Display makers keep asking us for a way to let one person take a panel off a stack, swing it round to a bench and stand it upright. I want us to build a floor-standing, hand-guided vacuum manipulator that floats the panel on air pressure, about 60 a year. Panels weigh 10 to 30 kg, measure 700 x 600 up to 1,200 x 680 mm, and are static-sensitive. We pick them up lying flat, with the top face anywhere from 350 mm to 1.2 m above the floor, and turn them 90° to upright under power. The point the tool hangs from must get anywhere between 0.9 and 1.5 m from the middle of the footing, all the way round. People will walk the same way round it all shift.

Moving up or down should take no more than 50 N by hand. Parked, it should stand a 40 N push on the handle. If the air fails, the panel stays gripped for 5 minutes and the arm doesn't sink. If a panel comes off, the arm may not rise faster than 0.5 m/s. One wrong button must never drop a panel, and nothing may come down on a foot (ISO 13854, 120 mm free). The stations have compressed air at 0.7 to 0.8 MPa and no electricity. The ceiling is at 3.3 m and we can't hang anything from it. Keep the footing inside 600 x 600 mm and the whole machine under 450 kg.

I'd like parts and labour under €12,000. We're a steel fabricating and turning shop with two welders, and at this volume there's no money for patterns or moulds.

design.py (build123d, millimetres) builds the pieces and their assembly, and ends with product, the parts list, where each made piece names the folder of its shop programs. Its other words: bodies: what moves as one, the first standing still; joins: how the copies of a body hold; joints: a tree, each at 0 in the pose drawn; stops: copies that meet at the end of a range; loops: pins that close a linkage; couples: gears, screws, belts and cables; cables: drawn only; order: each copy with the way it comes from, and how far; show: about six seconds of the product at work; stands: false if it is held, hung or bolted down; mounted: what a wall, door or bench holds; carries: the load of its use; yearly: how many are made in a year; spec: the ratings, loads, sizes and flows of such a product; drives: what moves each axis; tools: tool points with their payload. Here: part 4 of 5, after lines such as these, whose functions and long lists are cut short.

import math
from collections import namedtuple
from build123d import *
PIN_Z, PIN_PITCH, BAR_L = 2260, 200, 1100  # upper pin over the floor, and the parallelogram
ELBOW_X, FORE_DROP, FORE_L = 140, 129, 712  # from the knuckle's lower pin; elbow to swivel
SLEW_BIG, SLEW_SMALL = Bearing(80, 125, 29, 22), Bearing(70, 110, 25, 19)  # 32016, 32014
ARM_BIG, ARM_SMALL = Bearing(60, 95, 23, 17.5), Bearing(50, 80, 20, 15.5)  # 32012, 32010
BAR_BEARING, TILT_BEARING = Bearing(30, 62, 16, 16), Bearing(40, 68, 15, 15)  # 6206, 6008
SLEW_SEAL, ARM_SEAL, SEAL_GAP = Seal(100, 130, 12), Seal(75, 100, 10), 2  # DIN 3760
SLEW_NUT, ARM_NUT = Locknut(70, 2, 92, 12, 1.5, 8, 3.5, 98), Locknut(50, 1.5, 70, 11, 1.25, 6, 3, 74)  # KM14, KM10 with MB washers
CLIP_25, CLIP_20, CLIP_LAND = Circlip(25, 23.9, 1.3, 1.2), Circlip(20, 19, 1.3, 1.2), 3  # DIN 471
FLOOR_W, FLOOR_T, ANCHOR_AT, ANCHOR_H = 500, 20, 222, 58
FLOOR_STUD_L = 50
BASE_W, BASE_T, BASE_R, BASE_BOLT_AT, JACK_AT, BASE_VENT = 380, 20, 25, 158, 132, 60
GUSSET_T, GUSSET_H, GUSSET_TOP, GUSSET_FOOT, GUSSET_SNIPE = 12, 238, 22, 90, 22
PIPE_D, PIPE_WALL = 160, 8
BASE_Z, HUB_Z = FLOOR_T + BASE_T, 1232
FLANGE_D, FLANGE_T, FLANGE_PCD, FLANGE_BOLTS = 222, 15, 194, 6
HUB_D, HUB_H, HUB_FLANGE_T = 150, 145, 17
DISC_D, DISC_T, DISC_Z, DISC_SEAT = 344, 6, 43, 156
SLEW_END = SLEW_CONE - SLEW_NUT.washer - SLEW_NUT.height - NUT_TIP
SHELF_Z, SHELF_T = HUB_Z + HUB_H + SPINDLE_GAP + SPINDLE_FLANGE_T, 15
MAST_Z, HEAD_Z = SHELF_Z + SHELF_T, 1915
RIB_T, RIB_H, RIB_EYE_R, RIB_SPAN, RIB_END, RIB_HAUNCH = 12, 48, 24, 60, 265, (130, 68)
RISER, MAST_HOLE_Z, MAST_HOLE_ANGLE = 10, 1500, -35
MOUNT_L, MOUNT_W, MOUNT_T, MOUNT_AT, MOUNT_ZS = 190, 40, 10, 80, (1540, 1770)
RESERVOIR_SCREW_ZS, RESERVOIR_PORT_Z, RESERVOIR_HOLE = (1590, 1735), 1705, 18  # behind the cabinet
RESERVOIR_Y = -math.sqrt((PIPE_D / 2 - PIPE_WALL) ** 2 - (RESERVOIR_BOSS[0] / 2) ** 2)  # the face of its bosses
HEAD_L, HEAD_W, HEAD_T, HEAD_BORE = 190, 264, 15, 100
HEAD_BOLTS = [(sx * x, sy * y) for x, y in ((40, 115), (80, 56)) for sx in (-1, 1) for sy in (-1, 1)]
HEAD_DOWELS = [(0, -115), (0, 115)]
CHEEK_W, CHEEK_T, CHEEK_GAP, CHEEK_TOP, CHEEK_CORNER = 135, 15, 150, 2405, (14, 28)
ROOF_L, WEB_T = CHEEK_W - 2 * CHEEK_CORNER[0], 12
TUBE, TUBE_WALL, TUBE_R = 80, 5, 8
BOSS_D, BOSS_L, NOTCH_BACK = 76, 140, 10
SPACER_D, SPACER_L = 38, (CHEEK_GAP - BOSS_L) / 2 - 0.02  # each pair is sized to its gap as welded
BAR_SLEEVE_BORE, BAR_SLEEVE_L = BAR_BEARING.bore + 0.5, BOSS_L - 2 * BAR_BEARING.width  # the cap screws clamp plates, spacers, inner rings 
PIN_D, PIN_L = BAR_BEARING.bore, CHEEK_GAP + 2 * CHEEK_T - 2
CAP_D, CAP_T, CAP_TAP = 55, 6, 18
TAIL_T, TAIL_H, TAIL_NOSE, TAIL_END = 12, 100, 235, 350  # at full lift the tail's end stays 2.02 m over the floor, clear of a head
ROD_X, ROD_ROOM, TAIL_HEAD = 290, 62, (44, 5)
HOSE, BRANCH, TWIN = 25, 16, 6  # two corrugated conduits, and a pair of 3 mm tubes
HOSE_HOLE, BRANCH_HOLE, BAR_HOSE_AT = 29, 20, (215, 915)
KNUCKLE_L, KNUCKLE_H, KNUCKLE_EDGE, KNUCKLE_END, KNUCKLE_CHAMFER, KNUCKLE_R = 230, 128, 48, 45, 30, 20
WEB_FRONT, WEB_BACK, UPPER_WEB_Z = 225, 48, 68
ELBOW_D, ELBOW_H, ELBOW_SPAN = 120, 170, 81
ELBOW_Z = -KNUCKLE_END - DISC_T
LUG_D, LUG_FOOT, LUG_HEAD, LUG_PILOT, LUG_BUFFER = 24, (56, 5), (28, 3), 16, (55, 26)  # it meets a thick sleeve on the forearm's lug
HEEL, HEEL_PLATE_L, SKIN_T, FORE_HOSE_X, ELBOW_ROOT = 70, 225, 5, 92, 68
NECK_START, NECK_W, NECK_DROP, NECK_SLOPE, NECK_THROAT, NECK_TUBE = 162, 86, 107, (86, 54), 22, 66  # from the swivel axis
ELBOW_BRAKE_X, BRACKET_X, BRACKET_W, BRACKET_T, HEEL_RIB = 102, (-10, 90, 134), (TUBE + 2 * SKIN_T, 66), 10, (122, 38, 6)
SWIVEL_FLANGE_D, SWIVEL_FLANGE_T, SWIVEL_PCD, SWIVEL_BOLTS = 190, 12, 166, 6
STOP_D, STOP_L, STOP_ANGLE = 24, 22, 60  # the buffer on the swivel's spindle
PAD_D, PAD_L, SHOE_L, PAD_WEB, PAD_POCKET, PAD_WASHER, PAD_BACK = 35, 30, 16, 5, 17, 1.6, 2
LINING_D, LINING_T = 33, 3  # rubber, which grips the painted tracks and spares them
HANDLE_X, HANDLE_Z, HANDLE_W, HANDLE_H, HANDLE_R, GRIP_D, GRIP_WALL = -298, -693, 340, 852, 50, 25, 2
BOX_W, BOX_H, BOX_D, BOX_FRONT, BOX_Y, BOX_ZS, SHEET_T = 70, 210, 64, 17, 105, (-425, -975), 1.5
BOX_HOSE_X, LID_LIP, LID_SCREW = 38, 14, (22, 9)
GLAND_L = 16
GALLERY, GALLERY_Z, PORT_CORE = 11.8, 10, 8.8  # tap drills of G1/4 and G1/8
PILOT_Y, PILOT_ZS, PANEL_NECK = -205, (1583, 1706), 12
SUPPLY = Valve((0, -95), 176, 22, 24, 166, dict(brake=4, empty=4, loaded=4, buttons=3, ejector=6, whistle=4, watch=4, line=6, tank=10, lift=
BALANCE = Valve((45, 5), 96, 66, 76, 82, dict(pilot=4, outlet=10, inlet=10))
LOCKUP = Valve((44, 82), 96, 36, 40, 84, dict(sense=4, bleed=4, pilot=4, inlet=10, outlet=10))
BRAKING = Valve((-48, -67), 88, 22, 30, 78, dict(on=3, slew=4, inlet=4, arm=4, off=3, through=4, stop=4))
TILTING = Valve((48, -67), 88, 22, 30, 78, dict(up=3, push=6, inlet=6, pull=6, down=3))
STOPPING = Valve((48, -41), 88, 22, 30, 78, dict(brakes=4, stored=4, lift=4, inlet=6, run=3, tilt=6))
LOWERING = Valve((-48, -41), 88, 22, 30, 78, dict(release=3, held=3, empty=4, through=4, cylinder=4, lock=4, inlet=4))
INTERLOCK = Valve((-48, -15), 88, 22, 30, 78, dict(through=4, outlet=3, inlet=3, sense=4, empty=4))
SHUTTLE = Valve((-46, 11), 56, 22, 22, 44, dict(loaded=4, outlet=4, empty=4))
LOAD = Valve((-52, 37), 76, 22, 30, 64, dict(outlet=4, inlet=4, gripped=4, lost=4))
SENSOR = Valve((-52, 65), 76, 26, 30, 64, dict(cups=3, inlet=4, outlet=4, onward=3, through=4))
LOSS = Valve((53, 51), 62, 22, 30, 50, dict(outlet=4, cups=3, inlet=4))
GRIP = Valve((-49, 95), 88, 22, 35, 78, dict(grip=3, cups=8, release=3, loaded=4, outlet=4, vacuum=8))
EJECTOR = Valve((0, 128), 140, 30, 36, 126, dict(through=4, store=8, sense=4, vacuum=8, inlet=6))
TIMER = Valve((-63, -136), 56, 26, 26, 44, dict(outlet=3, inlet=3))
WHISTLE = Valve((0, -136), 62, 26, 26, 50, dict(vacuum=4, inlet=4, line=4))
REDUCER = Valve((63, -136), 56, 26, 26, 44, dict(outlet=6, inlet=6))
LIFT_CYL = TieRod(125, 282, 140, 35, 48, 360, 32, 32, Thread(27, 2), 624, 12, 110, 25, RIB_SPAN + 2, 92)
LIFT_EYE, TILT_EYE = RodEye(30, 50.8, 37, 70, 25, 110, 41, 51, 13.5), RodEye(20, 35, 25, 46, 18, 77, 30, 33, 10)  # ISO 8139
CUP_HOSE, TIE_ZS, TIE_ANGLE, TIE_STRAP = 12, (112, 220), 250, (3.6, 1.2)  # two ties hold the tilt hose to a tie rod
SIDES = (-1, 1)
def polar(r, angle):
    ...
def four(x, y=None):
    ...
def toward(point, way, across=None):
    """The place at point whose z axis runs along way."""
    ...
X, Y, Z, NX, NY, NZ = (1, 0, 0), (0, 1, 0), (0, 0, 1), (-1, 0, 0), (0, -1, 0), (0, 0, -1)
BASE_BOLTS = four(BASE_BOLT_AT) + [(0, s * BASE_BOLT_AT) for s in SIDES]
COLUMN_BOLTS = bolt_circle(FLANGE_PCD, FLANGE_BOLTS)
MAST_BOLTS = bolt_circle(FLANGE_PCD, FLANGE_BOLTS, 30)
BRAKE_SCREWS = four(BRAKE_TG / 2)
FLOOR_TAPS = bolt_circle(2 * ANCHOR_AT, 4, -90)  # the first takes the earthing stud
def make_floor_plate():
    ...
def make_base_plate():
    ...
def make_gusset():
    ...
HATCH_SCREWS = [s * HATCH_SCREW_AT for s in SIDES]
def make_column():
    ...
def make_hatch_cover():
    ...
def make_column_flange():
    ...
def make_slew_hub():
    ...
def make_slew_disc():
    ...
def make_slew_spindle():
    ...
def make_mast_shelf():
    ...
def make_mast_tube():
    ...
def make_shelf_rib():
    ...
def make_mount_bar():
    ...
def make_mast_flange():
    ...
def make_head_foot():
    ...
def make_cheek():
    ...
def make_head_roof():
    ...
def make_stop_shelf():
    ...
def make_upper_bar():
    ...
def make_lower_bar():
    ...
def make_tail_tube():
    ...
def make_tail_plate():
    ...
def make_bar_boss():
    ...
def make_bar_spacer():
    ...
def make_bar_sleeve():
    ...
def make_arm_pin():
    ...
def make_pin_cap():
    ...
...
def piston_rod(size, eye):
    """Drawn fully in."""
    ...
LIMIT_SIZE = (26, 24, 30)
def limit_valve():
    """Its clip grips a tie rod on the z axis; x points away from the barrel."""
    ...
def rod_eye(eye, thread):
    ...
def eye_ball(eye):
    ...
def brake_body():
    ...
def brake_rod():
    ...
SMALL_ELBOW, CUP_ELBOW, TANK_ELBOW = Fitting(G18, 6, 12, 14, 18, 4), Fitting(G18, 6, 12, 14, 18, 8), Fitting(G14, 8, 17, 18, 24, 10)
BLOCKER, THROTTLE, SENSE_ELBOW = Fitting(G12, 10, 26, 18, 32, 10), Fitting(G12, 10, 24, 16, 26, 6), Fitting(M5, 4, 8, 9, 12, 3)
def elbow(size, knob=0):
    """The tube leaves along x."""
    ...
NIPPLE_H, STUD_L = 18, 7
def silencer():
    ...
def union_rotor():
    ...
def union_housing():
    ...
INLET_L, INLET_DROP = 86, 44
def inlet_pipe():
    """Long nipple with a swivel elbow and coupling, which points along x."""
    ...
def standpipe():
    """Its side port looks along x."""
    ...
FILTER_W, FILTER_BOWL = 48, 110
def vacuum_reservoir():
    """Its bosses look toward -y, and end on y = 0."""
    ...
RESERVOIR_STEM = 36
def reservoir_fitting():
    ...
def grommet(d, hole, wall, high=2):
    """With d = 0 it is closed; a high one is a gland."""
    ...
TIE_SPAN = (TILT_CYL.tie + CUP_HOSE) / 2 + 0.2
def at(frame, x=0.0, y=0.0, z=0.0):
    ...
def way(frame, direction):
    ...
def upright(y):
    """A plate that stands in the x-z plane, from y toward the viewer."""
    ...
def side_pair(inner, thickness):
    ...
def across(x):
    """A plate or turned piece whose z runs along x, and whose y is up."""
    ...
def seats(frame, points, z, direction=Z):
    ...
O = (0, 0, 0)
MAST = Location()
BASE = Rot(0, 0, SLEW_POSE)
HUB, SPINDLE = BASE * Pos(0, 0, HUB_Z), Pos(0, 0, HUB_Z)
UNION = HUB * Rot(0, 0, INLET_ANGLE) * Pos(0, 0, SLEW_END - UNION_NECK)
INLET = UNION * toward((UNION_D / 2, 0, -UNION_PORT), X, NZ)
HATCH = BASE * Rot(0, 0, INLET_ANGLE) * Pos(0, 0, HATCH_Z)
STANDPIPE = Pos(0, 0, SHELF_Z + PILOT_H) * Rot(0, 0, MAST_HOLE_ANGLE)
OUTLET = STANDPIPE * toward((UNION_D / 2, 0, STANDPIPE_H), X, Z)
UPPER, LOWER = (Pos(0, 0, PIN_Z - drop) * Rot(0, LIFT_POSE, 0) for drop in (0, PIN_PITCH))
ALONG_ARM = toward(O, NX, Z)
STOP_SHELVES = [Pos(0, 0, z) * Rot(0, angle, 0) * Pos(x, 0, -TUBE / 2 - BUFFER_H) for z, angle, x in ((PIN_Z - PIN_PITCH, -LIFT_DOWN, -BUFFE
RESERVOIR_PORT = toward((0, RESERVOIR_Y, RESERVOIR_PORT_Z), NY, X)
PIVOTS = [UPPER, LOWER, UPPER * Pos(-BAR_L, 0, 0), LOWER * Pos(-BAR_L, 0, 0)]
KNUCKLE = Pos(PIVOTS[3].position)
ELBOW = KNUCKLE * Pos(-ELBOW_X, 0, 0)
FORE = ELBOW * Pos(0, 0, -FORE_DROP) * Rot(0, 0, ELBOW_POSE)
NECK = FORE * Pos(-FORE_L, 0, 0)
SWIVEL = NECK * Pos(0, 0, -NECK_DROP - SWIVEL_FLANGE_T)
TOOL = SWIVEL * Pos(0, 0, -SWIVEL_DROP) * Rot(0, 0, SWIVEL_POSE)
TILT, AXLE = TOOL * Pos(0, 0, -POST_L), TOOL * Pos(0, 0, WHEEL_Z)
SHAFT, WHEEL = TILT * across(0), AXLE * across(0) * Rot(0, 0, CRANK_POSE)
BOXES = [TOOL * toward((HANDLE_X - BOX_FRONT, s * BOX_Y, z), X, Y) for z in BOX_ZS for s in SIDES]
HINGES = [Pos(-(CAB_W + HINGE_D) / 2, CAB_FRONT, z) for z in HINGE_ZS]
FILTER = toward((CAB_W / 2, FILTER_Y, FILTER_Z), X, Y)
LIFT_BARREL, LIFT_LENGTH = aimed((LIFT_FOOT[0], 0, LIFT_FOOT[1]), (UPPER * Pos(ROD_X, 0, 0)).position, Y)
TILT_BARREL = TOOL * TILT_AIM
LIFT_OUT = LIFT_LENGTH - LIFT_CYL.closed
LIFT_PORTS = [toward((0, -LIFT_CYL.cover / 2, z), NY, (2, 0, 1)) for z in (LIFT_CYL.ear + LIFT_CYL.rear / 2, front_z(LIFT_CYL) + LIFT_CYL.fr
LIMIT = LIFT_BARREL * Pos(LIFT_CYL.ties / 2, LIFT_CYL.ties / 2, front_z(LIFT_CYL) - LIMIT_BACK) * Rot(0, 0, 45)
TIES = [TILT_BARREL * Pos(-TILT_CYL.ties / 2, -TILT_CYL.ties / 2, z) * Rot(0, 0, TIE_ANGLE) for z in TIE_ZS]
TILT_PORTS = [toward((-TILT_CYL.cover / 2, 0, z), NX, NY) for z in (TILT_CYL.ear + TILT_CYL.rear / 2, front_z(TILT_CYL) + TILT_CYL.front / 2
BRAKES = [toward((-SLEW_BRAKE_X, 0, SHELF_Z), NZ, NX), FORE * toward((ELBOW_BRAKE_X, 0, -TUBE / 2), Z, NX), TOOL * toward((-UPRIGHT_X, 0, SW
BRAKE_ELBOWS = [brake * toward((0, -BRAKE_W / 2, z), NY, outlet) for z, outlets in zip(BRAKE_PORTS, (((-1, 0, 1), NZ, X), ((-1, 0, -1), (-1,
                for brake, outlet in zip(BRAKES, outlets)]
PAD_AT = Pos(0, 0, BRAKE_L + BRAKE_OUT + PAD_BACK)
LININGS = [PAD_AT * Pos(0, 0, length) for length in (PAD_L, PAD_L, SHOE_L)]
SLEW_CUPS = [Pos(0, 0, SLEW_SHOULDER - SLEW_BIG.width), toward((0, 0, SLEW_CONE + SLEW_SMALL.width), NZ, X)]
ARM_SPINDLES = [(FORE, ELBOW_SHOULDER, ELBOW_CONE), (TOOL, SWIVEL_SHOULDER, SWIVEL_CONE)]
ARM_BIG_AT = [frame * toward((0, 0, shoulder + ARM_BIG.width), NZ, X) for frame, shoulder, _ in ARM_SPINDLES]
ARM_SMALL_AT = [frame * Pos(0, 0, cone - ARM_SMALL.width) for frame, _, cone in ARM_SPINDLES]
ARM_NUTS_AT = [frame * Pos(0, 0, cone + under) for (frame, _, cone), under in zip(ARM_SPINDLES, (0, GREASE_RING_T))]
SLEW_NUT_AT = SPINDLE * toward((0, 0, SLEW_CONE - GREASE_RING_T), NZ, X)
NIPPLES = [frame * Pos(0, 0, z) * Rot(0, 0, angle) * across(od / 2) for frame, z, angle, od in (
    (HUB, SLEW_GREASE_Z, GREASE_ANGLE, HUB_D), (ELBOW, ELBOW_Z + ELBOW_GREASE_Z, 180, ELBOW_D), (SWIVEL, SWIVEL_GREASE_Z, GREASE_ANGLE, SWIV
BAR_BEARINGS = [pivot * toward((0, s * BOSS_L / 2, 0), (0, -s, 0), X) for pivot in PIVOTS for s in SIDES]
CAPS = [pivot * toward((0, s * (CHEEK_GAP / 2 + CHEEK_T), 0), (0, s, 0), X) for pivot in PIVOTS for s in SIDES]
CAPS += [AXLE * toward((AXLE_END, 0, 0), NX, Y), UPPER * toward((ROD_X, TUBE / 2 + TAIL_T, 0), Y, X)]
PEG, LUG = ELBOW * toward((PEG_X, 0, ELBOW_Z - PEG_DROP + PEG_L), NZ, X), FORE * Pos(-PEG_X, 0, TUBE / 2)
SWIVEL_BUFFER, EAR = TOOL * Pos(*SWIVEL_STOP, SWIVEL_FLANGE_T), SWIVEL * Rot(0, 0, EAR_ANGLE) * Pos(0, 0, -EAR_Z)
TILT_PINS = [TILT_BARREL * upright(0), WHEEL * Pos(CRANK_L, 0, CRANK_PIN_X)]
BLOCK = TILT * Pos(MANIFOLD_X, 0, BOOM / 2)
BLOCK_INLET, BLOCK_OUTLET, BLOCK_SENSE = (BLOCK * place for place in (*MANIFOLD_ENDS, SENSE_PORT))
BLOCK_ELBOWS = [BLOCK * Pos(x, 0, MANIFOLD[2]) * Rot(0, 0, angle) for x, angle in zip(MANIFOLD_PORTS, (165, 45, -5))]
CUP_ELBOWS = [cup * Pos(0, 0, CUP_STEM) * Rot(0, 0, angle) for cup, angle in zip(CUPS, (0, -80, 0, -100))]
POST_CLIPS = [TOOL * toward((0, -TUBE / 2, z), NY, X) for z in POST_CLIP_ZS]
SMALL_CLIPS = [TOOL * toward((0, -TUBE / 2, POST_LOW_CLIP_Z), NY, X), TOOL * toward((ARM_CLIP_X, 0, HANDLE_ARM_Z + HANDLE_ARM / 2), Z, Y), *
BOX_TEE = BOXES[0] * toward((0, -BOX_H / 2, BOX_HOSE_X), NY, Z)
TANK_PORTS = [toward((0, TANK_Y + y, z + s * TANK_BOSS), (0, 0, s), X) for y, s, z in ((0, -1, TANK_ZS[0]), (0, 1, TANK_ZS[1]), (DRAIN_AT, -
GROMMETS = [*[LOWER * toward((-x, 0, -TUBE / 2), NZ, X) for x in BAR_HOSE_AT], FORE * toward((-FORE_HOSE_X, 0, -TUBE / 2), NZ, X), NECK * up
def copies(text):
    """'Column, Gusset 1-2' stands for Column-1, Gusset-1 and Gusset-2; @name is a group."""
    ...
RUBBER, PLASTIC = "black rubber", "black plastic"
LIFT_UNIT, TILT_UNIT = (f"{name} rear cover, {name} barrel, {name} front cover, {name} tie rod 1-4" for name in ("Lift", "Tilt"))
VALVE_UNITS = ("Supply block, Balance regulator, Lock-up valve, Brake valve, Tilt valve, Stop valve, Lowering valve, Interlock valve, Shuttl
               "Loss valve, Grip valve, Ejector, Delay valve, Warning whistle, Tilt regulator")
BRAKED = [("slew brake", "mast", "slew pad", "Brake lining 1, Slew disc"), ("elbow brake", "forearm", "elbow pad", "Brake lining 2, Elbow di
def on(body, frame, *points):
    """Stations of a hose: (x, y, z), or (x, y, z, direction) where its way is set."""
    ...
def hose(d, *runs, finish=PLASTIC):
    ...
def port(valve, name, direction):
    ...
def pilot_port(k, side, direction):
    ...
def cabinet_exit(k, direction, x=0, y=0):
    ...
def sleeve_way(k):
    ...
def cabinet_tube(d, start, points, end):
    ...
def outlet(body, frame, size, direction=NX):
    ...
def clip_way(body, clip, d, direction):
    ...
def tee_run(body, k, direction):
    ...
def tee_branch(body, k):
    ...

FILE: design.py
def box_hole(k, side, direction):
    return on("post", BOXES[k], (0, side * (BOX_H / 2 - 4), BOX_HOSE_X, direction))


def cup_hose(cup, source, *runs):
    return hose(CUP_HOSE, outlet("boom", BLOCK_ELBOWS[source], CUP_ELBOW, X), *runs, outlet("boom", CUP_ELBOWS[cup], CUP_ELBOW))


def brake_fork(k):
    return on(BRAKED[k][1], BRAKES[k], BRAKE_FORKS[k])


def brake_tubes(k, *way_round):
    """From the conduit's end to both ports; the spring side only breathes, clear of dust, into the conduit."""
    body = BRAKED[k][1]
    return [hose(SMALL_ELBOW.tube, brake_fork(k), on(body, BRAKES[k], *points), outlet(body, BRAKE_ELBOWS[n], SMALL_ELBOW)) for n, points in ((k, ()), (k + 3, way_round))]


BRAKE_FORKS = [(-38, -50, 35, (5, 3, 0)), (-4, -42, -36, Z), (48, -52, 6, (-5, 2, 2))]
TUBING, BUNDLE, HARNESS = "#2a6fd0 plastic", 18, 9
LANES = [(0, -5.5), (-5.5, 1), (5.5, 1), (0, 1), (-7, -4.5), (7, -4.5), (-8, 5), (-5, 6), (-1.5, 8), (0, 5), (1.5, 8), (5, 6), (8, 5)]  # the thirteen tubes in the main conduit

LIFT_CONDUIT_END, BOX_LOOP_X = (280, -100, 1992, (3, 0.4, -1.4)), HANDLE_X - BOX_FRONT + BOX_HOSE_X
TIED = [station for tie in TIES for station in on("tilt barrel", tie, (TIE_SPAN, 0, 0, Z))]
HOSES = [
    # supply, riser, filter and tank
    hose(10, on("column", INLET, (INLET_DROP, 0, INLET_L, X)), on("column", MAST, (121, 60, 959), (128, 81, 800), (160, 110, 630), (225, 150, 430), (285, 234, 159), (312, 341, 27), (330, 480, 5, Y)), finish=RUBBER),
    hose(RISER, on("mast", OUTLET, (INLET_DROP, 0, INLET_L, X)), on("mast", MAST, (106, -60, 1613), (132, -84, 1679)), on("mast", FILTER, (FILTER_W / 2, 0, FILTER_W / 2, NX))),
    hose(BRANCH, sleeve_way(4), on("mast", MAST, (135, -168, 1424), (184, -135, 1498), (143, -226, 1592), (137, -244, 1655)), on("mast", FILTER, (-FILTER_W / 2, 0, FILTER_W / 2, X))),
    hose(BRANCH, sleeve_way(3), on("mast", MAST, (76, -158, 1426), (141, -78, 1478), (146, 44, 1476), (103, 138, 1457)), outlet("mast", TANK_PORTS[0], TANK_ELBOW)),
    # lift cylinder, low-limit valve and slew brake
    hose(BRANCH, sleeve_way(1), on("mast", MAST, (114, -160, 1957), (194, -130, 2031)), on("lift barrel", MAST, LIFT_CONDUIT_END)),
    hose(BLOCKER.tube, on("lift barrel", MAST, LIFT_CONDUIT_END, (313, -94, 1970), (318, -91, 1952)), outlet("lift barrel", LIFT_BARREL * LIFT_PORTS[1], BLOCKER)),
    hose(TWIN, cabinet_exit(5, Z), on("mast", MAST, (150, -80, 1782), (158, 30, 1768)), on("lift barrel", MAST, (218, 105, 1762), (308, 88, 1777)),
         on("lift barrel", LIMIT, (LIMIT_SIZE[0] / 2 - 2, 0, -LIMIT_SIZE[2] / 2, Z))),
    hose(BRANCH, sleeve_way(2), on("mast", MAST, (-72, -225, 1418), (-72, -166, 1368), (-76, -112, 1356)), brake_fork(0)), *brake_tubes(0),
    # main conduit: cabinet, lower bar, knuckle, forearm, post
    hose(HOSE, sleeve_way(0), on("mast", MAST, (-95, -215, 1891), (-132, -117, 1866), (-193, -62, 1786)), on("lower bar", MAST, (-262, 21, 1801), (-243, 75, 1918)),
         on("lower bar", GROMMETS[0], (0, 0, -8, NZ))),
    hose(BUNDLE, on("lower bar", GROMMETS[0], (0, 0, -4, NZ)), on("lower bar", LOWER, (-BAR_HOSE_AT[0] - 58, 0, 22, NX), (-BAR_HOSE_AT[1] + 58, 0, 22, NX)), on("lower bar", GROMMETS[1], (0, 0, -4, Z)), finish=TUBING),
    hose(HOSE, on("lower bar", GROMMETS[1], (0, 0, -8, Z), (0, 0, 30, Z)), on("knuckle", MAST, (-949, -10, 1883), (-997, -30, 1765), (-1105, -61, 1698), (-1215, -77, 1723), (-1282, -72, 1828)),
         tee_run("forearm", 0, Z), on("forearm", GROMMETS[2], (0, 0, -8, NZ))),
    hose(BRANCH, tee_branch("forearm", 0), on("forearm", FORE, (-8, 5, -152), (29, 8, -184), (100, 18, -186), (120, 34, -137)), brake_fork(1)), *brake_tubes(1, (-14, -42, 8)),
    hose(BUNDLE, on("forearm", GROMMETS[2], (0, 0, -4, NZ)), on("forearm", FORE, (-FORE_HOSE_X - 58, 0, 22, NX), (NECK_START + 40 - FORE_L, 0, -15, NX)), on("forearm", NECK, (73, -1, -22)),
         on("forearm", GROMMETS[3], (0, 0, -4, Z)), finish=TUBING),
    hose(HOSE, on("forearm", GROMMETS[3], (0, 0, -8, Z)), on("forearm", TOOL, (-48, -7, 301), (-141, -19, 267), (-193, -34, 212), (-256, -61, 123)), on("post", TOOL, (-292, -96, 23), (-264, -140, -38), (-183, -173, -47), (-109, -155, -25), (-34, -96, -23)),
         clip_way("post", POST_CLIPS[0], HOSE, NY), tee_run("post", 1, NZ), tee_run("post", 2, NZ), clip_way("post", POST_CLIPS[1], HOSE, NY), tee_run("post", 3, NZ)),
    # swivel brake, tilt cylinder and handle
    hose(BRANCH, tee_branch("post", 1), on("post", TOOL, (-85, -59, -187), (-147, -61, -206), (-208, -65, -187), (-239, -71, -125), (-221, -69, -55), (-194, -64, -21)), brake_fork(2)), *brake_tubes(2),
    hose(BRANCH, tee_branch("post", 2), on("post", TOOL, (-83, -45, -298), (-140, 5, -328)), on("tilt barrel", TIES[0], (TIE_SPAN, 0, (TIE_ZS[1] - TIE_ZS[0]) / 2))),
    hose(CUP_HOSE, outlet("tilt barrel", TILT_BARREL * TILT_PORTS[0], THROTTLE, X), on("tilt barrel", TILT_BARREL, (-65, -53, 62)), TIED, on("tilt barrel", TILT_BARREL, (-64, -55, 280)),
         outlet("tilt barrel", TILT_BARREL * TILT_PORTS[1], THROTTLE)),
    hose(BRANCH, tee_branch("post", 3), on("post", TOOL, (-35, -58, -503)), clip_way("post", SMALL_CLIPS[1], BRANCH, Y), on("post", BOX_TEE, (2 * GLAND_L, 0, GLAND_L, NX), (0, 0, GLAND_L, NX))),
    *[hose(BRANCH, box_hole(k, -1, NY), box_hole(k + 2, 1, NY)) for k in range(2)],
    hose(BRANCH, box_hole(0, 1, Y), on("post", TOOL, (BOX_LOOP_X, -BOX_Y, -295, Z), (BOX_LOOP_X, -52, -242, Y), (BOX_LOOP_X, 52, -242, Y), (BOX_LOOP_X, BOX_Y, -295, NZ)), box_hole(1, 1, NY)),
    *[hose(HARNESS, box_hole(k, 1, NY), on("post", BOXES[k], (0, BUTTON_YS[0] if k > 1 else 4 - BOX_H / 2, BOX_HOSE_X, NY)), finish=TUBING) for k in range(4)],
    # vacuum
    hose(BRANCH, tee_run("post", 3, NZ), clip_way("post", SMALL_CLIPS[0], BRANCH, NY), on("post", TOOL, (23, -62, -769), (72, -88, -787), (143, -109, -738), (172, -33, -694), (148, 14, -732)),
         on("boom", TOOL, (142, 17, -754)), clip_way("boom", SMALL_CLIPS[2], BRANCH, NY), on("boom", BLOCK_INLET, (0, 0, NIPPLE_H, NZ))),
    hose(3, on("boom", BLOCK, (-72, 5, GALLERY_Z, (3, 2, 0)), (-47, 23, 12)), outlet("boom", BLOCK_SENSE, SENSE_ELBOW), finish=TUBING),
    hose(CUP_HOSE, on("boom", BLOCK_OUTLET, (0, 0, NIPPLE_H, Z)), on("boom", TILT, (590, -48, 40), (577, -98, 31), (530, -120, 17)), outlet("boom", CUP_ELBOWS[0], CUP_ELBOW)),
    cup_hose(1, 0, on("boom", TILT, (379, 53, 60), (371, 116, 26))),
    cup_hose(2, 2, on("boom", TILT, (544, -2, 67)), clip_way("boom", SMALL_CLIPS[3], BRANCH, NY), clip_way("boom", SMALL_CLIPS[4], BRANCH, NY), on("boom", TILT, (862, -2, 45), (903, -19, 43), (920, -60, 28), (902, -102, 5))),
    cup_hose(3, 1, on("boom", TILT, (540, 42, 64), (641, 46, 47), (766, 58, 33), (823, 119, 8))),
    # inside the cabinet: supply and lift
    cabinet_tube(10, cabinet_exit(4, NZ), [(71, -95, 43)], port(SUPPLY, "inlet", NZ)),
    cabinet_tube(10, port(SUPPLY, "tank", Z), [(38, -124, 76)], cabinet_exit(3, Z)),
    cabinet_tube(10, port(SUPPLY, "lift", Z), [(61, -54, 125), (68, -18, 123)], port(BALANCE, "inlet", NZ)),
    cabinet_tube(10, port(BALANCE, "outlet", Z), [(47, 18, 115), (54, 52, 123), (60, 77, 103)], port(LOCKUP, "inlet", NZ)),
    cabinet_tube(10, port(LOCKUP, "outlet", Z), [(78, 91, 76), (84, 109, 89)], cabinet_exit(1, Z)),
    # balance pilots
    cabinet_tube(4, port(SUPPLY, "empty", Z), [(-37, -86, 74)], pilot_port(0, -1, Z)),
    cabinet_tube(4, port(SUPPLY, "loaded", Z), [(-35, -25, 76)], pilot_port(1, -1, Z)),
    cabinet_tube(4, pilot_port(0, 1, NZ), [(-38, -63, 88)], port(LOWERING, "empty", NZ)),
    cabinet_tube(4, port(LOWERING, "through", Z), [(-35, -28, 59)], port(INTERLOCK, "empty", NZ)),
    cabinet_tube(4, port(INTERLOCK, "through", Z), [(-58, -4, 60)], port(SHUTTLE, "empty", NZ)),
    cabinet_tube(4, pilot_port(1, 1, NZ), [(-35, 83, 79)], port(GRIP, "loaded", NZ)),
    cabinet_tube(4, port(GRIP, "outlet", Z), [(-45, 62, 67)], port(LOAD, "inlet", NZ)),
    cabinet_tube(4, port(LOAD, "outlet", Z), [(-69, -3, 126)], port(SHUTTLE, "loaded", NZ)),
    cabinet_tube(4, port(SHUTTLE, "outlet", Z), [(-24, 6, 106)], port(BALANCE, "pilot", NZ)),
    # stop
    cabinet_tube(6, port(SUPPLY, "line", Z), [(37, -71, 69)], port(STOPPING, "inlet", NZ)),
    cabinet_tube(6, port(STOPPING, "tilt", Z), [(86, -95, 70)], port(REDUCER, "inlet", NZ)),
    cabinet_tube(6, port(REDUCER, "outlet", Z), [(50, -102, 100)], port(TILTING, "inlet", NZ)),
    cabinet_tube(4, port(STOPPING, "lift", Z), [(7, -41, 63)], port(LOWERING, "inlet", NZ)),
    cabinet_tube(4, port(LOWERING, "lock", Z), [(-1, 16, 90)], port(LOCKUP, "pilot", NZ)),
    cabinet_tube(4, port(BRAKING, "through", Z), [(4, -63, 61)], port(STOPPING, "stored", NZ)),
    cabinet_tube(4, port(STOPPING, "brakes", Z), [(0, -54, 62)], port(BRAKING, "stop", NZ)),
    cabinet_tube(3, port(STOPPING, "run", Z), [(-24, 79, 142)], cabinet_exit(0, Z, *LANES[5])),
    # vacuum and warning
    cabinet_tube(6, port(SUPPLY, "ejector", Z), [(33, 35, 80)], port(EJECTOR, "inlet", NZ)),
    cabinet_tube(8, port(EJECTOR, "store", Z), [(-19, 105, 79), (-10, 89, 80), (5, 70, 62)], on("mast", RESERVOIR_PORT, (0, 0, RESERVOIR_STEM, NZ))),
    cabinet_tube(8, port(EJECTOR, "vacuum", Z), [(16, 119, 70), (-8, 103, 72)], port(GRIP, "vacuum", NZ)),
    cabinet_tube(8, port(GRIP, "cups", Z), [(-85, 148, 159)], cabinet_exit(0, Z, *LANES[0])),
    cabinet_tube(3, port(SENSOR, "cups", Z), [(-73, 153, 143)], cabinet_exit(0, Z, *LANES[12])),
    cabinet_tube(3, port(SENSOR, "onward", Z), [(-5, 51, 65)], port(LOSS, "cups", NZ)),
    cabinet_tube(4, port(EJECTOR, "through", Z), [(-44, 76, 64)], port(SENSOR, "inlet", NZ)),
    cabinet_tube(4, port(SENSOR, "through", Z), [(18, 59, 61)], port(LOSS, "inlet", NZ)),
    cabinet_tube(4, port(SENSOR, "outlet", Z), [(-16, 77, 78), (-24, 22, 87)], port(LOAD, "gripped", NZ)),
    cabinet_tube(4, port(LOSS, "outlet", Z), [(4, 42, 66)], port(LOAD, "lost", NZ)),
    cabinet_tube(4, port(EJECTOR, "sense", Z), [(1, -5, 116)], port(WHISTLE, "vacuum", NZ)),
    cabinet_tube(4, port(SUPPLY, "whistle", Z), [(0, -119, 52)], port(WHISTLE, "inlet", NZ)),
    cabinet_tube(4, port(SUPPLY, "watch", Z), [(13, -123, 51)], port(WHISTLE, "line", NZ)),
    # release
    cabinet_tube(3, port(LOWERING, "release", Z), [(-84, 13, 118), (-98, 109, 142)], cabinet_exit(0, Z, *LANES[6])),
    cabinet_tube(4, port(LOCKUP, "bleed", Z), [(-10, 10, 90)], port(LOWERING, "cylinder", NZ)),
    cabinet_tube(4, port(LOCKUP, "sense", Z), [(-6, 39, 81)], port(INTERLOCK, "sense", NZ)),
    cabinet_tube(3, port(LOWERING, "held", Z), [(-57, -28, 57)], port(INTERLOCK, "inlet", NZ)),
    cabinet_tube(3, port(INTERLOCK, "outlet", Z), [(55, 96, 55)], cabinet_exit(5, Z, 0, 1.5)),
    cabinet_tube(3, cabinet_exit(5, NZ, 0, -1.5), [(85, 116, 59), (7, 13, 98), (-15, -55, 69)], port(TIMER, "inlet", NZ)),
    cabinet_tube(3, port(TIMER, "outlet", Z), [(-51, -4, 70)], port(GRIP, "release", NZ)),
    # tilt and brakes
    cabinet_tube(6, port(TILTING, "push", Z), [(-81, 48, 135)], cabinet_exit(0, Z, *LANES[1])),
    cabinet_tube(6, port(TILTING, "pull", Z), [(-19, 52, 119)], cabinet_exit(0, Z, *LANES[2])),
    cabinet_tube(4, port(SUPPLY, "brake", Z), [(-61, -108, 109)], port(BRAKING, "inlet", NZ)),
    cabinet_tube(4, port(BRAKING, "slew", Z), [(-72, -104, 101)], cabinet_exit(2, Z)),
    cabinet_tube(4, port(BRAKING, "arm", Z), [(-41, -46, 104), (-55, 80, 124)], cabinet_exit(0, Z, *LANES[3])),
    # buttons
    cabinet_tube(3, port(SUPPLY, "buttons", Z), [(-35, -36, 88), (-51, 67, 110)], cabinet_exit(0, Z, *LANES[9])),
    cabinet_tube(3, port(GRIP, "grip", Z), [(-91, 114, 103), (-99, 135, 145)], cabinet_exit(0, Z, *LANES[4])),
    cabinet_tube(3, port(BRAKING, "on", Z), [(-108, 19, 122)], cabinet_exit(0, Z, *LANES[7])),
    cabinet_tube(3, port(BRAKING, "off", Z), [(-47, 36, 72), (-78, 90, 100)], cabinet_exit(0, Z, *LANES[8])),
    cabinet_tube(3, port(TILTING, "up", Z), [(-20, -24, 121), (-59, 101, 137)], cabinet_exit(0, Z, *LANES[10])),
    cabinet_tube(3, port(TILTING, "down", Z), [(30, -4, 103), (-36, 91, 131)], cabinet_exit(0, Z, *LANES[11])),
]


# ================================================================ order of assembly
def put(text, frame=None, direction=Z, travel=60):
    return {"put": copies(text), **({"from": way(frame, direction), "travel": travel} if frame else {})}


def lead(text, frame, *moves):
    return {"put": copies(text), "path": [way(frame, move) for move in moves]}


def group(name, *steps):
    return {"group": name, "steps": list(steps)}


def both(name, first, frame, axis=Y, travel=60):
    """Two copies from opposite sides, the first from the near one."""
    return [put(f"{name} {first + k}", frame, tuple(s * v for v in axis), travel) for k, s in enumerate(SIDES)]


def round_flange(name, frame, points, lift, out=120):
    """Screws or nuts that come in from the side, under something that overhangs."""
    return [lead(f"{name} {k}", frame, (0, 0, lift), (*(out * v / math.hypot(*point) for v in point), 0)) for k, point in enumerate(points, 1)]


def bearing_pair(k):
    near, far = (put(f"Bar bearing outer {n}, Bar bearing inner {n}", MAST, side) for n, side in ((2 * k - 1, NY), (2 * k, Y)))
    return [near, put(f"Bar sleeve {k}", MAST, Y, 150), far]


def pinned(k, side):
    return [put(f"Bar spacer {2 * k - 1}-{2 * k}", MAST, side, 150), put(f"Arm pin {k}", MAST, NY, 220), *both("Pin cap", 2 * k - 1, MAST), *both("Cap screw", 2 * k - 1, MAST)]


def brake(k, pad):
    return group(f"brake {k}", put(f"Brake cylinder {k}, Brake rod {k}"), put(f"Pad backing {k}", BRAKES[k - 1]), put(pad, BRAKES[k - 1]), put(f"Pad washer {k}", BRAKES[k - 1]), put(f"Pad screw {k}", BRAKES[k - 1]),
                 put(f"Brake lining {k}", BRAKES[k - 1]), put(f"Brake elbow {k}, Brake elbow {k + 3}", BRAKES[k - 1], NY))


def tapers(name, k, direction, travel=120):
    return put(f"{name} cup {k}, {name} cone {k}", MAST, direction, travel)


ORDER = [
    # column and slew joint
    put("Floor plate"), put("Anchor 1-4", MAST, Z, 80), put("Anchor washer 1-4", MAST), put("Anchor nut 1-4", MAST), put("Earthing stud", MAST),
    group("column", put("Base plate"), put("Column", MAST), *[put(f"Gusset {k + 1}", BASE, (*polar(1, 45 + 90 * k), 0), 200) for k in range(4)], put("Column flange", MAST)),
    put("@column", MAST, Z, 100), put("Base washer 1-6", MAST), put("Base screw 1-6", MAST), put("Levelling screw 1-4", MAST), put("Levelling nut 1-4", MAST),
    group("hub", put("Slew hub"), put("Slew disc", MAST, Z, 150), tapers("Upper slew", 1, Z), put("Slew seal", MAST), put("Slew spindle", MAST, Z, 260), tapers("Lower slew", 1, NZ),
          put("Grease nipple 1", NIPPLES[0]), put("Slew grease ring", MAST, NZ), put("Slew tab washer", MAST, NZ), put("Slew locknut", MAST, NZ), put("Union rotor, Union housing", MAST, NZ), put("Standpipe", MAST)),
    put("@hub", MAST, Z, 200), *round_flange("Column screw", HUB, COLUMN_BOLTS, -50, 250), put("Hatch cover", INLET),
    put("Hatch screw 1-2", HATCH, X, 250), put("Air coupling 1", INLET, Z, 200),
    # mast and head
    group("mast", put("Mast shelf"), put("Mast tube", MAST), put("Shelf rib 1-2", MAST, X, 250), put("Mount bar 1-2", MAST, NY), put("Mount bar 3-4", MAST, Y), put("Mast flange", MAST),
          lead("Vacuum reservoir", MAST, (0, 24, 0), (0, 0, 400)), put("Reservoir screw 1-2", MAST, NY), put("Reservoir fitting", MAST, NY)),
    put("@mast", MAST, Z, 160), *round_flange("Mast screw", MAST, MAST_BOLTS, 60), put("Air coupling 2", OUTLET, Z, 300),
    brake(1, "Brake pad 1"), put("@brake 1", MAST, NX, 120), put("Slew brake screw 1-4", MAST),
    group("head", put("Head foot"), put("Cheek 1-2", MAST), put("Stop shelf 1", MAST, NX, 200), put("Stop shelf 2", MAST, X, 200), put("Head roof", MAST),
          *[put(f"Lift buffer {k}", shelf, Z, 200) for k, shelf in enumerate(STOP_SHELVES, 1)]),
    put("Head dowel 1-2", MAST), put("@head", MAST), put("Head screw 1-8", MAST), *round_flange("Head nut", MAST, HEAD_BOLTS, -20, 250),
    # parallelogram
    group("upper bar", put("Upper bar"), put("Bar boss 1", UPPER, X), put("Bar boss 3", UPPER, NX), put("Tail tube", UPPER, X), put("Tail plate 1", MAST, NY), put("Tail plate 2", MAST, Y),
          *bearing_pair(1), *bearing_pair(3)),
    put("@upper bar", UPPER, NX, 750), *pinned(1, NX),
    group("lower bar", put("Lower bar"), put("Bar boss 2", LOWER, X), put("Bar boss 4", LOWER, NX), *bearing_pair(2), *bearing_pair(4), put("Grommet 1-2", LOWER, NZ)),
    put("@lower bar", LOWER, NX, 150), *pinned(2, NX),
    group("knuckle", put("Elbow housing"), put("Knuckle web 1", MAST, NZ), put("Knuckle web 2", MAST, Z, 100), *both("Knuckle plate", 1, MAST), put("Elbow disc", MAST, NZ), put("Elbow peg", MAST, NZ),
          tapers("Large arm", 1, NZ), put("Arm seal 1", MAST, NZ), put("Grease nipple 2", NIPPLES[1])),
    put("@knuckle", MAST, NX, 150), *pinned(3, X), *pinned(4, X),
    # lift cylinder
    group("lift cylinder", put(f"{LIFT_UNIT}, Lift rod"), put("Lift rod nut", LIFT_BARREL), put("Silencer", LIFT_BARREL, NY), put("Hose-break valve", LIFT_BARREL, NY), put("Low-limit valve", LIMIT, Y)),
    put("@lift cylinder", UPPER, X, 450), put("Foot pin", MAST, NY, 150), *both("Lift circlip", 1, MAST), put("Lift rod eye, Lift eye ball", LIFT_BARREL, Z, 200),
    put("Eye spacer 1-2", LIFT_BARREL, Z, 120), put("Tail pin", MAST, NY, 150), put("Pin cap 10", MAST, Y), put("Cap screw 10", MAST, Y),
    # forearm and swivel
    group("forearm", put("Forearm"), put("Elbow spindle", MAST, Z, 120), put("Elbow lug", MAST), *both("Heel plate", 1, FORE), put("Heel cap", FORE, X), put("Heel bracket", MAST, NZ), put("Heel rib", MAST, NZ),
          put("Neck back", FORE, NX), put("Neck throat", MAST, NZ), *both("Neck plate", 1, FORE), put("Neck flange", MAST, NZ), put("Grommet 3", GROMMETS[2]), put("Grommet 4", GROMMETS[3]), put("Elbow buffer", MAST)),
    put("@forearm", MAST, NZ, 250), tapers("Small arm", 1, Z), put("Arm tab washer 1", MAST), put("Arm locknut 1", MAST), put("Elbow cover", MAST),
    brake(2, "Brake pad 2"), put("@brake 2", FORE, X, 120), put("Elbow brake screw 1-4", MAST, NZ),
    group("swivel", put("Swivel housing"), put("Swivel ear", EAR, X), tapers("Large arm", 2, NZ), put("Arm seal 2", MAST, NZ), put("Grease nipple 3", NIPPLES[2]),
          group("spindle", put("Swivel spindle"), put("Swivel buffer", MAST), put("Swivel stop screw", MAST)), put("@spindle", MAST, NZ, 160),
          tapers("Small arm", 2, Z), put("Swivel grease ring", MAST), put("Arm tab washer 2", MAST), put("Arm locknut 2", MAST)),
    put("@swivel", MAST, NZ), *round_flange("Swivel screw", SWIVEL, SWIVEL_SCREWS, -33),
    *round_flange("Plumbing nut", SWIVEL, SWIVEL_JACKS, 5), *round_flange("Plumbing screw", SWIVEL, SWIVEL_JACKS, 21),
    # the tool is built on a bench
    group(
        "tool", put("Post"), put("Post flange", MAST), put("Brake upright", MAST), put("Brake stay", TOOL, NX, 200), put("Cylinder arm root", TOOL, NX, 200), put("Cylinder arm reach", TOOL, Y, 150),
        put("Cylinder arm cap", TOOL, Y), put("Cylinder lug", TOOL, Y), put("Tilt hub", MAST, NZ), put("Wheel axle", TOOL, NX, 200), put("Handle pad", TOOL, NX, 200),
        put("Tilt bearing outer 1, Tilt bearing inner 1", TOOL, X), put("Tilt shaft", TOOL, X, 250), put("Tilt spacer", TOOL, NX, 200), put("Tilt bearing outer 2, Tilt bearing inner 2", TOOL, NX, 120),
        put("Pinion key", TOOL, Y, 150),
        group("guard", put("Guard band"), put("Guard lug 1-2", TOOL, NX), put("Guard tab 1-2", TOOL, X), put("Guard back", TOOL, X)), put("@guard", TOOL, NX, 200), *both("Guard tab screw", 1, TOOL),
        put("Pinion", TOOL, NX, 200), put("Tilt tab washer", TOOL, NX, 200), put("Tilt locknut", TOOL, NX, 200),
        group("wheel", put("Wheel"), put("Wheel bush", TOOL, NX), put("Crank dowel", TOOL, NX), put("Crank", TOOL, NX), put("Crank screw 1-4", TOOL, NX)), put("@wheel", TOOL, NX, 200),
        put("Pin cap 9", TOOL, NX, 120), put("Cap screw 9", TOOL, NX, 120), put("Guard lid", TOOL, NX), put("Guard lid screw 1-2", TOOL, NX),
        group("tilt cylinder", put(f"{TILT_UNIT}, Tilt rod"), put("Tilt rod nut", TILT_BARREL), put("Tilt rod eye, Tilt eye ball", TILT_BARREL), put("Tilt throttle 1-2", TILT_BARREL, NX)),
        put("@tilt cylinder", TOOL, Y, 200), put("Crank spacer", TOOL, Y, 120), put("Tilt pin 1-2", TOOL, NX, 120), *both("Tilt circlip", 1, TILT_PINS[0], Z), *both("Tilt circlip", 3, TILT_PINS[1], Z, 150),
        put("Crank shield", TOOL, NX, 220), put("Shield screw 1-2", TOOL, Y),
        group("boom", put("Boom"), put("Boom flange", TOOL, NX), put("Boom rib 1-8", TOOL, X, 1000), put("Boom cap", TOOL, X), put("Cup bar 1-2", MAST, NZ), put("Rest bar 1-2", MAST, NZ),
              put("Rest cap 1, Rest cap 3", TOOL, NY), put("Rest cap 2, Rest cap 4", TOOL, Y),
              *[step for k in range(1, 5) for step in (group(f"cup {k}", put(f"Cup holder {k}"), put(f"Bellows cup {k}", MAST, NZ)), put(f"@cup {k}", MAST, NZ))], put("Cup nut 1-4", MAST),
              group("manifold", put("Manifold"), put("Manifold inlet", TOOL, NX), put("Manifold outlet", TOOL, X), put("Sense elbow", TOOL, Y)), put("@manifold", MAST),
              put("Manifold screw 1-2", MAST), put("Vacuum elbow 1-7", MAST), put("Small clip 3-5", MAST), put("Clip screw 5-7", MAST)),
        put("Boom dowel", TOOL, X), put("@boom", TOOL, X), *round_flange("Boom screw", SHAFT, BOOM_BOLTS, 45, 350), *round_flange("Boom nut", SHAFT, BOOM_BOLTS, -16),
        group("handle", put("Handle bar"), put("Handle bow 1", MAST), put("Handle bow 2", MAST, NZ), put("Handle arm", TOOL, X), put("Handle foot", TOOL, X), put("Box stub 1-8", TOOL, NX), put("Button box 1-4", TOOL, NX, 100),
              put("Air button 1-16", TOOL, X, 100), put("Button nut 1-16", TOOL, NX), put("Vacuum gauge, Stop switch, Box plug 1-2", TOOL, NX), put("Control nut 1-2", TOOL, X, 100),
              lead("Box tee, Box grommet 1, Blind grommet 1-2", TOOL, (0, 0, -20), (300, 0, 0)), lead("Box grommet 2-5", TOOL, (0, 0, 20), (300, 0, 0)), put("Box lid 1-4", TOOL, X),
              *[lead(", ".join(f"Lid screw {n}" for n in range(k, 9, 2)), TOOL, (0, 0, 20 * s), (300, 0, 0)) for k, s in enumerate(SIDES, 1)]),
        put("@handle", TOOL, NX, 200), put("Handle screw 1-4", TOOL, NX), put("Small clip 2", MAST), put("Clip screw 4", MAST), put("Large clip 1-2, Small clip 1", TOOL, NY), put("Clip screw 1-3", TOOL, NY)),
    put("@tool", MAST, NZ), *round_flange("Post screw", TOOL, SWIVEL_SCREWS, -45, 300),
    brake(3, "Brake shoe"), put("@brake 3", TOOL, NY, 150), put("Swivel brake screw 1-4", TOOL, NX),
    # air
    group("tank", put("Air tank"), put("Drain cock", MAST, NZ), put("Tank elbow", MAST, NZ), put("Safety valve", MAST)), put("@tank", MAST, Y, 100), put("Tank screw 1-4", MAST, Y),
    group("cabinet", put("Cabinet"), put("Cabinet top", MAST), put("Cabinet floor", MAST, NZ), put("Lock keeper", MAST, NY), put("Hinge pin 1-2", MAST, NX), put("Filter regulator", MAST, X),
          put("Large cabinet grommet, Small cabinet grommet 1", MAST), put("Small cabinet grommet 2-4", MAST, NZ), put("Tube grommet", MAST, X), lead("Filter screw 1-2", MAST, (-20, 0, 0), (0, -200, 0))),
    put("@cabinet", MAST, NY),
    group("panel", put("Valve panel"), put(VALVE_UNITS, MAST, NY), put(f"Valve screw 1-{len(VALVE_SCREWS)}", MAST, NY, 120)),
    put("@panel", MAST, NY, 220), put("Cabinet screw 1-4", MAST, NY, 220), lead("Pilot regulator 1-2", MAST, (30, 0, 0), (0, -120, 0)), put("Regulator nut 1-2", MAST, NX),
    group("door", put("Door"), put("Door tab", MAST, Y), put("Hinge socket 1-2", MAST, NX), put("Lock housing, Lock plug", MAST, NY), put("Lock nut", MAST, Y), put("Lock tongue", MAST, Y), put("Tongue screw", MAST, Y)),
    {**lead("@door", MAST, (0, 0, 25), (-100, 0, 0)), "turn": {"at": at(HINGES[0]), "axis": list(NZ), "angle": 90}},  # hung open, with the lock's tongue turned up
    put("Conduit tee 1", FORE, NY, 100), put("Conduit tee 2-4", TOOL, NY), {**put("Cable tie 1-2"), "in_place": "tied"},
]


if __name__ == "__main__":
    panel_nut, gland = hex_nut(PANEL_NECK, 15, 2.5), grommet(BRANCH, BRANCH_HOLE, SHEET_T, GLAND_L)
    m4x10, m5x8, m6x20, m8x16, m8x20 = socket_screw(4, 10), button_screw(5, 8), socket_screw(6, 20), socket_screw(8, 16), socket_screw(8, 20)
    m10x30, m12x40, washer_16 = socket_screw(10, 30), socket_screw(12, 40), ring(17, 30, 3)

    def each(places, piece):
        return [place * piece for place in places]

    assembly = Compound(children=[
        BASE * make_floor_plate(),  # Floor plate-1
        *each(seats(BASE, four(ANCHOR_AT), 0), anchor_stud()),  # Anchor
        *each(seats(BASE, four(ANCHOR_AT), FLOOR_T), washer_16),  # Anchor washer
        *each(seats(BASE, four(ANCHOR_AT), FLOOR_T + 3), hex_nut(16)),  # Anchor nut
        BASE * Pos(*FLOOR_TAPS[0], FLOOR_STUD_L + 2) * set_screw(12, FLOOR_STUD_L),  # Earthing stud-1
        BASE * Pos(0, 0, FLOOR_T) * make_base_plate(),  # Base plate-1
        *each(seats(BASE, BASE_BOLTS, BASE_Z), washer_16),  # Base washer
        *each(seats(BASE, BASE_BOLTS, BASE_Z + 3), socket_screw(16, 40)),  # Base screw
        *each(seats(BASE, four(JACK_AT), FLOOR_T + 50), set_screw(12, 50)),  # Levelling screw
        *each(seats(BASE, four(JACK_AT), BASE_Z), hex_nut(12)),  # Levelling nut
        BASE * Pos(0, 0, BASE_Z) * make_column(),  # Column-1
        *each([BASE * Rot(0, 0, 45 + 90 * k) * Pos(PIPE_D / 2, 0, BASE_Z) * upright(GUSSET_T / 2) for k in range(4)], make_gusset()),  # Gusset
        HUB * Pos(0, 0, -FLANGE_T) * make_column_flange(),  # Column flange-1
        HUB * make_slew_hub(),  # Slew hub-1
        HUB * Pos(0, 0, DISC_Z) * make_slew_disc(),  # Slew disc-1
        *each(seats(HUB, COLUMN_BOLTS, -FLANGE_T, NZ), m12x40),  # Column screw
        HUB * SLEW_CUPS[0] * taper_cup(SLEW_BIG),  # Upper slew cup-1
        HUB * SLEW_CUPS[0] * taper_cone(SLEW_BIG),  # Upper slew cone-1
        HUB * SLEW_CUPS[1] * taper_cup(SLEW_SMALL),  # Lower slew cup-1
        HUB * SLEW_CUPS[1] * taper_cone(SLEW_SMALL),  # Lower slew cone-1
        HUB * toward((0, 0, HUB_H), NZ, X) * lip_seal(SLEW_SEAL),  # Slew seal-1
        SPINDLE * make_slew_spindle(),  # Slew spindle-1
        SPINDLE * SLEW_CUPS[1] * grease_ring(SLEW_SMALL),  # Slew grease ring-1
        SLEW_NUT_AT * tab_washer(SLEW_NUT),  # Slew tab washer-1
        SLEW_NUT_AT * Pos(0, 0, SLEW_NUT.washer) * locknut(SLEW_NUT),  # Slew locknut-1
        *each(NIPPLES, grease_nipple()),  # Grease nipple
        SPINDLE * Pos(0, 0, SLEW_END) * union_rotor(),  # Union rotor-1
        UNION * union_housing(),  # Union housing-1
        HATCH * make_hatch_cover(),  # Hatch cover-1
        *each([HATCH * Pos(0, 0, z) * across(PIPE_D / 2 + SHEET_T) for z in HATCH_SCREWS], m5x8),  # Hatch screw
        STANDPIPE * standpipe(),  # Standpipe-1
        *each([INLET, OUTLET], inlet_pipe()),  # Air coupling

        Pos(0, 0, SHELF_Z) * make_mast_shelf(),  # Mast shelf-1
        *each(seats(MAST, MAST_BOLTS, MAST_Z), m12x40),  # Mast screw
        Pos(0, 0, MAST_Z) * make_mast_tube(),  # Mast tube-1
        *each([Pos(0, 0, MAST_Z) * side for side in side_pair(RIB_SPAN / 2 - RIB_T, RIB_T)], make_shelf_rib()),  # Shelf rib
        *each([Pos(0, 0, z) * side for side in side_pair(PIPE_D / 2, MOUNT_T) for z in MOUNT_ZS], make_mount_bar()),  # Mount bar
        Pos(0, 0, HEAD_Z - HEAD_T) * make_mast_flange(),  # Mast flange-1

        Pos(0, RESERVOIR_Y, 0) * vacuum_reservoir(),  # Vacuum reservoir-1
        *each([toward((0, -PIPE_D / 2, z), NY, X) for z in RESERVOIR_SCREW_ZS], button_screw(5, 16)),  # Reservoir screw
        RESERVOIR_PORT * reservoir_fitting(),  # Reservoir fitting-1
        *each(seats(MAST, HEAD_DOWELS, HEAD_Z - HEAD_T), dowel(30)),  # Head dowel
        Pos(0, 0, HEAD_Z) * make_head_foot(),  # Head foot-1
        *each(seats(MAST, HEAD_BOLTS, HEAD_Z + HEAD_T), socket_screw(10, 45)),  # Head screw
        *each(seats(MAST, HEAD_BOLTS, HEAD_Z - HEAD_T, NZ), nyloc(10)),  # Head nut
        *each([Pos(0, 0, PIN_Z - PIN_PITCH) * side for side in side_pair(CHEEK_GAP / 2, CHEEK_T)], make_cheek()),  # Cheek
        Pos(0, 0, CHEEK_TOP - WEB_T) * make_head_roof(),  # Head roof-1
        *each([shelf * Pos(0, 0, -WEB_T) for shelf in STOP_SHELVES], make_stop_shelf()),  # Stop shelf
        *each(STOP_SHELVES, stud_buffer()),  # Lift buffer

        UPPER * ALONG_ARM * make_upper_bar(),  # Upper bar-1
        LOWER * ALONG_ARM * make_lower_bar(),  # Lower bar-1
        UPPER * toward(O, X, Z) * make_tail_tube(),  # Tail tube-1
        *each([UPPER * side for side in side_pair(TUBE / 2, TAIL_T)], make_tail_plate()),  # Tail plate
        *each([pivot * upright(BOSS_L / 2) for pivot in PIVOTS], make_bar_boss()),  # Bar boss
        *each(BAR_BEARINGS, ball_outer(BAR_BEARING)),  # Bar bearing outer
        *each(BAR_BEARINGS, ball_inner(BAR_BEARING)),  # Bar bearing inner
        *each([bearing * Pos(0, 0, -SPACER_L) for bearing in BAR_BEARINGS], make_bar_spacer()),  # Bar spacer
        *each([pivot * upright(BAR_SLEEVE_L / 2) for pivot in PIVOTS], make_bar_sleeve()),  # Bar sleeve
        *each([pivot * upright(PIN_L / 2) for pivot in PIVOTS], make_arm_pin()),  # Arm pin
        *each(CAPS, make_pin_cap()),  # Pin cap
        *each([cap * Pos(0, 0, CAP_T) for cap in CAPS], countersunk_screw()),  # Cap screw

        LIFT_BARREL * rear_cover(LIFT_CYL, LIFT_PORTS[0]),  # Lift rear cover-1
        LIFT_BARREL * barrel(LIFT_CYL),  # Lift barrel-1
        LIFT_BARREL * front_cover(LIFT_CYL, LIFT_PORTS[1]),  # Lift front cover-1
        *each(seats(LIFT_BARREL, four(LIFT_CYL.ties / 2), 0), tie_rod(LIFT_CYL)),  # Lift tie rod
        LIFT_BARREL * Pos(0, 0, LIFT_OUT) * piston_rod(LIFT_CYL, LIFT_EYE),  # Lift rod-1
        LIFT_BARREL * Pos(0, 0, LIFT_LENGTH - LIFT_EYE.reach - LIFT_EYE.nut) * hex_nut(LIFT_CYL.thread.d, 41, LIFT_EYE.nut),  # Lift rod nut-1
        LIFT_BARREL * Pos(0, 0, LIFT_LENGTH) * rod_eye(LIFT_EYE, LIFT_CYL.thread),  # Lift rod eye-1
        UPPER * toward((ROD_X, 0, 0), Y, X) * eye_ball(LIFT_EYE),  # Lift eye ball-1
        *each([UPPER * toward((ROD_X, s * LIFT_EYE.width / 2, 0), (0, s, 0), X) for s in SIDES], make_eye_spacer()),  # Eye spacer
        UPPER * toward((ROD_X, -TUBE / 2 - TAIL_T, 0), Y, X) * make_tail_pin(),  # Tail pin-1
        LIFT_BARREL * upright(0) * make_foot_pin(),  # Foot pin-1
        *each([LIFT_BARREL * toward((0, s * (LIFT_CYL.wide / 2 + 0.15), 0), (0, s, 0), X) for s in SIDES], circlip(CLIP_25)),  # Lift circlip
        LIFT_BARREL * LIFT_PORTS[0] * silencer(),  # Silencer-1
        LIFT_BARREL * LIFT_PORTS[1] * elbow(BLOCKER, 14),  # Hose-break valve-1
        LIMIT * limit_valve(),  # Low-limit valve-1

        *each([KNUCKLE * side for side in side_pair(CHEEK_GAP / 2, CHEEK_T)], make_knuckle_plate()),  # Knuckle plate
        *each([ELBOW * Pos(0, 0, z) for z in (-KNUCKLE_END, UPPER_WEB_Z)], make_knuckle_web()),  # Knuckle web
        ELBOW * Pos(0, 0, ELBOW_Z) * make_elbow_housing(),  # Elbow housing-1
        ELBOW * Pos(0, 0, ELBOW_Z) * make_elbow_disc(),  # Elbow disc-1
        ELBOW * Pos(0, 0, ELBOW_Z + ELBOW_H) * end_cover(),  # Elbow cover-1
        *each(ARM_BIG_AT, taper_cup(ARM_BIG)),  # Large arm cup
        *each(ARM_BIG_AT, taper_cone(ARM_BIG)),  # Large arm cone
        *each(ARM_SMALL_AT, taper_cup(ARM_SMALL)),  # Small arm cup
        *each(ARM_SMALL_AT, taper_cone(ARM_SMALL)),  # Small arm cone
        *each([frame * Pos(0, 0, shoulder - SEAL_GAP - ARM_SEAL.width) for frame, shoulder, _ in ARM_SPINDLES], lip_seal(ARM_SEAL)),  # Arm seal
        ARM_SMALL_AT[1] * grease_ring(ARM_SMALL),  # Swivel grease ring-1
        *each(ARM_NUTS_AT, tab_washer(ARM_NUT)),  # Arm tab washer
        *each([place * Pos(0, 0, ARM_NUT.washer) for place in ARM_NUTS_AT], locknut(ARM_NUT)),  # Arm locknut
        PEG * make_elbow_peg(),  # Elbow peg-1
        LUG * Pos(0, 0, LUG_FOOT[1]) * ring(LUG_D, *LUG_BUFFER),  # Elbow buffer-1
        EAR * make_swivel_ear(),  # Swivel ear-1
        SWIVEL_BUFFER * ring(12.2, STOP_D, STOP_L),  # Swivel buffer-1
        SWIVEL_BUFFER * Pos(0, 0, STOP_L) * socket_screw(12, 35),  # Swivel stop screw-1

        FORE * ALONG_ARM * make_forearm(),  # Forearm-1
        FORE * make_elbow_spindle(),  # Elbow spindle-1
        LUG * make_elbow_lug(),  # Elbow lug-1
        *each([FORE * Pos(HEEL - HEEL_PLATE_L / 2, 0, 0) * side for side in side_pair(TUBE / 2, SKIN_T)], make_heel_plate()),  # Heel plate
        FORE * across(HEEL) * make_heel_cap(),  # Heel cap-1
        FORE * Pos(0, 0, -TUBE / 2 - BRACKET_T) * make_heel_bracket(),  # Heel bracket-1
        FORE * Pos(BRACKET_X[2] - HEEL_RIB[0], 0, -TUBE / 2 - BRACKET_T) * upright(HEEL_RIB[2] / 2) * make_heel_rib(),  # Heel rib-1
        *each([NECK * side for side in side_pair(TUBE / 2, SKIN_T)], make_neck_plate()),  # Neck plate
        NECK * upright(0) * make_neck_back(),  # Neck back-1
        NECK * upright(0) * make_neck_throat(),  # Neck throat-1
        SWIVEL * make_neck_flange(),  # Neck flange-1
        SWIVEL * make_swivel_housing(),  # Swivel housing-1
        *each(seats(SWIVEL, SWIVEL_SCREWS, -SWIVEL_FLANGE_T, NZ), m10x30),  # Swivel screw
        *each(seats(SWIVEL, SWIVEL_JACKS, 30), socket_screw(8, 30)),  # Plumbing screw
        *each(seats(SWIVEL, SWIVEL_JACKS, SWIVEL_FLANGE_T), hex_nut(8)),  # Plumbing nut

        *each(BRAKES, brake_body()),  # Brake cylinder
        *each(BRAKES, brake_rod()),  # Brake rod
        *each([brake * PAD_AT * Pos(0, 0, -PAD_BACK) for brake in BRAKES], ring(8.4, 24, PAD_BACK)),  # Pad backing
        *each([brake * PAD_AT for brake in BRAKES[:2]], make_brake_pad()),  # Brake pad
        BRAKES[2] * PAD_AT * make_brake_shoe(),  # Brake shoe-1
        *each([brake * lining for brake, lining in zip(BRAKES, LININGS)], ring(PAD_POCKET, LINING_D, LINING_T)),  # Brake lining
        *each([brake * PAD_AT * Pos(0, 0, PAD_WEB) for brake in BRAKES], ring(8.4, 16, PAD_WASHER)),  # Pad washer
        *each([brake * PAD_AT * Pos(0, 0, PAD_WEB + PAD_WASHER) for brake in BRAKES], m8x20),  # Pad screw
        *each(seats(BRAKES[0], BRAKE_SCREWS, -SHELF_T, NZ), socket_screw(6, 25)),  # Slew brake screw
        *each(seats(BRAKES[1], BRAKE_SCREWS, -BRACKET_T, NZ), m6x20),  # Elbow brake screw
        *each(seats(BRAKES[2], BRAKE_SCREWS, -SWIVEL_FLANGE_T, NZ), m6x20),  # Swivel brake screw
        *each(BRAKE_ELBOWS, elbow(SMALL_ELBOW)),  # Brake elbow

        TOOL * make_swivel_spindle(),  # Swivel spindle-1
        TOOL * Pos(0, 0, -SWIVEL_FLANGE_T) * make_post_flange(),  # Post flange-1
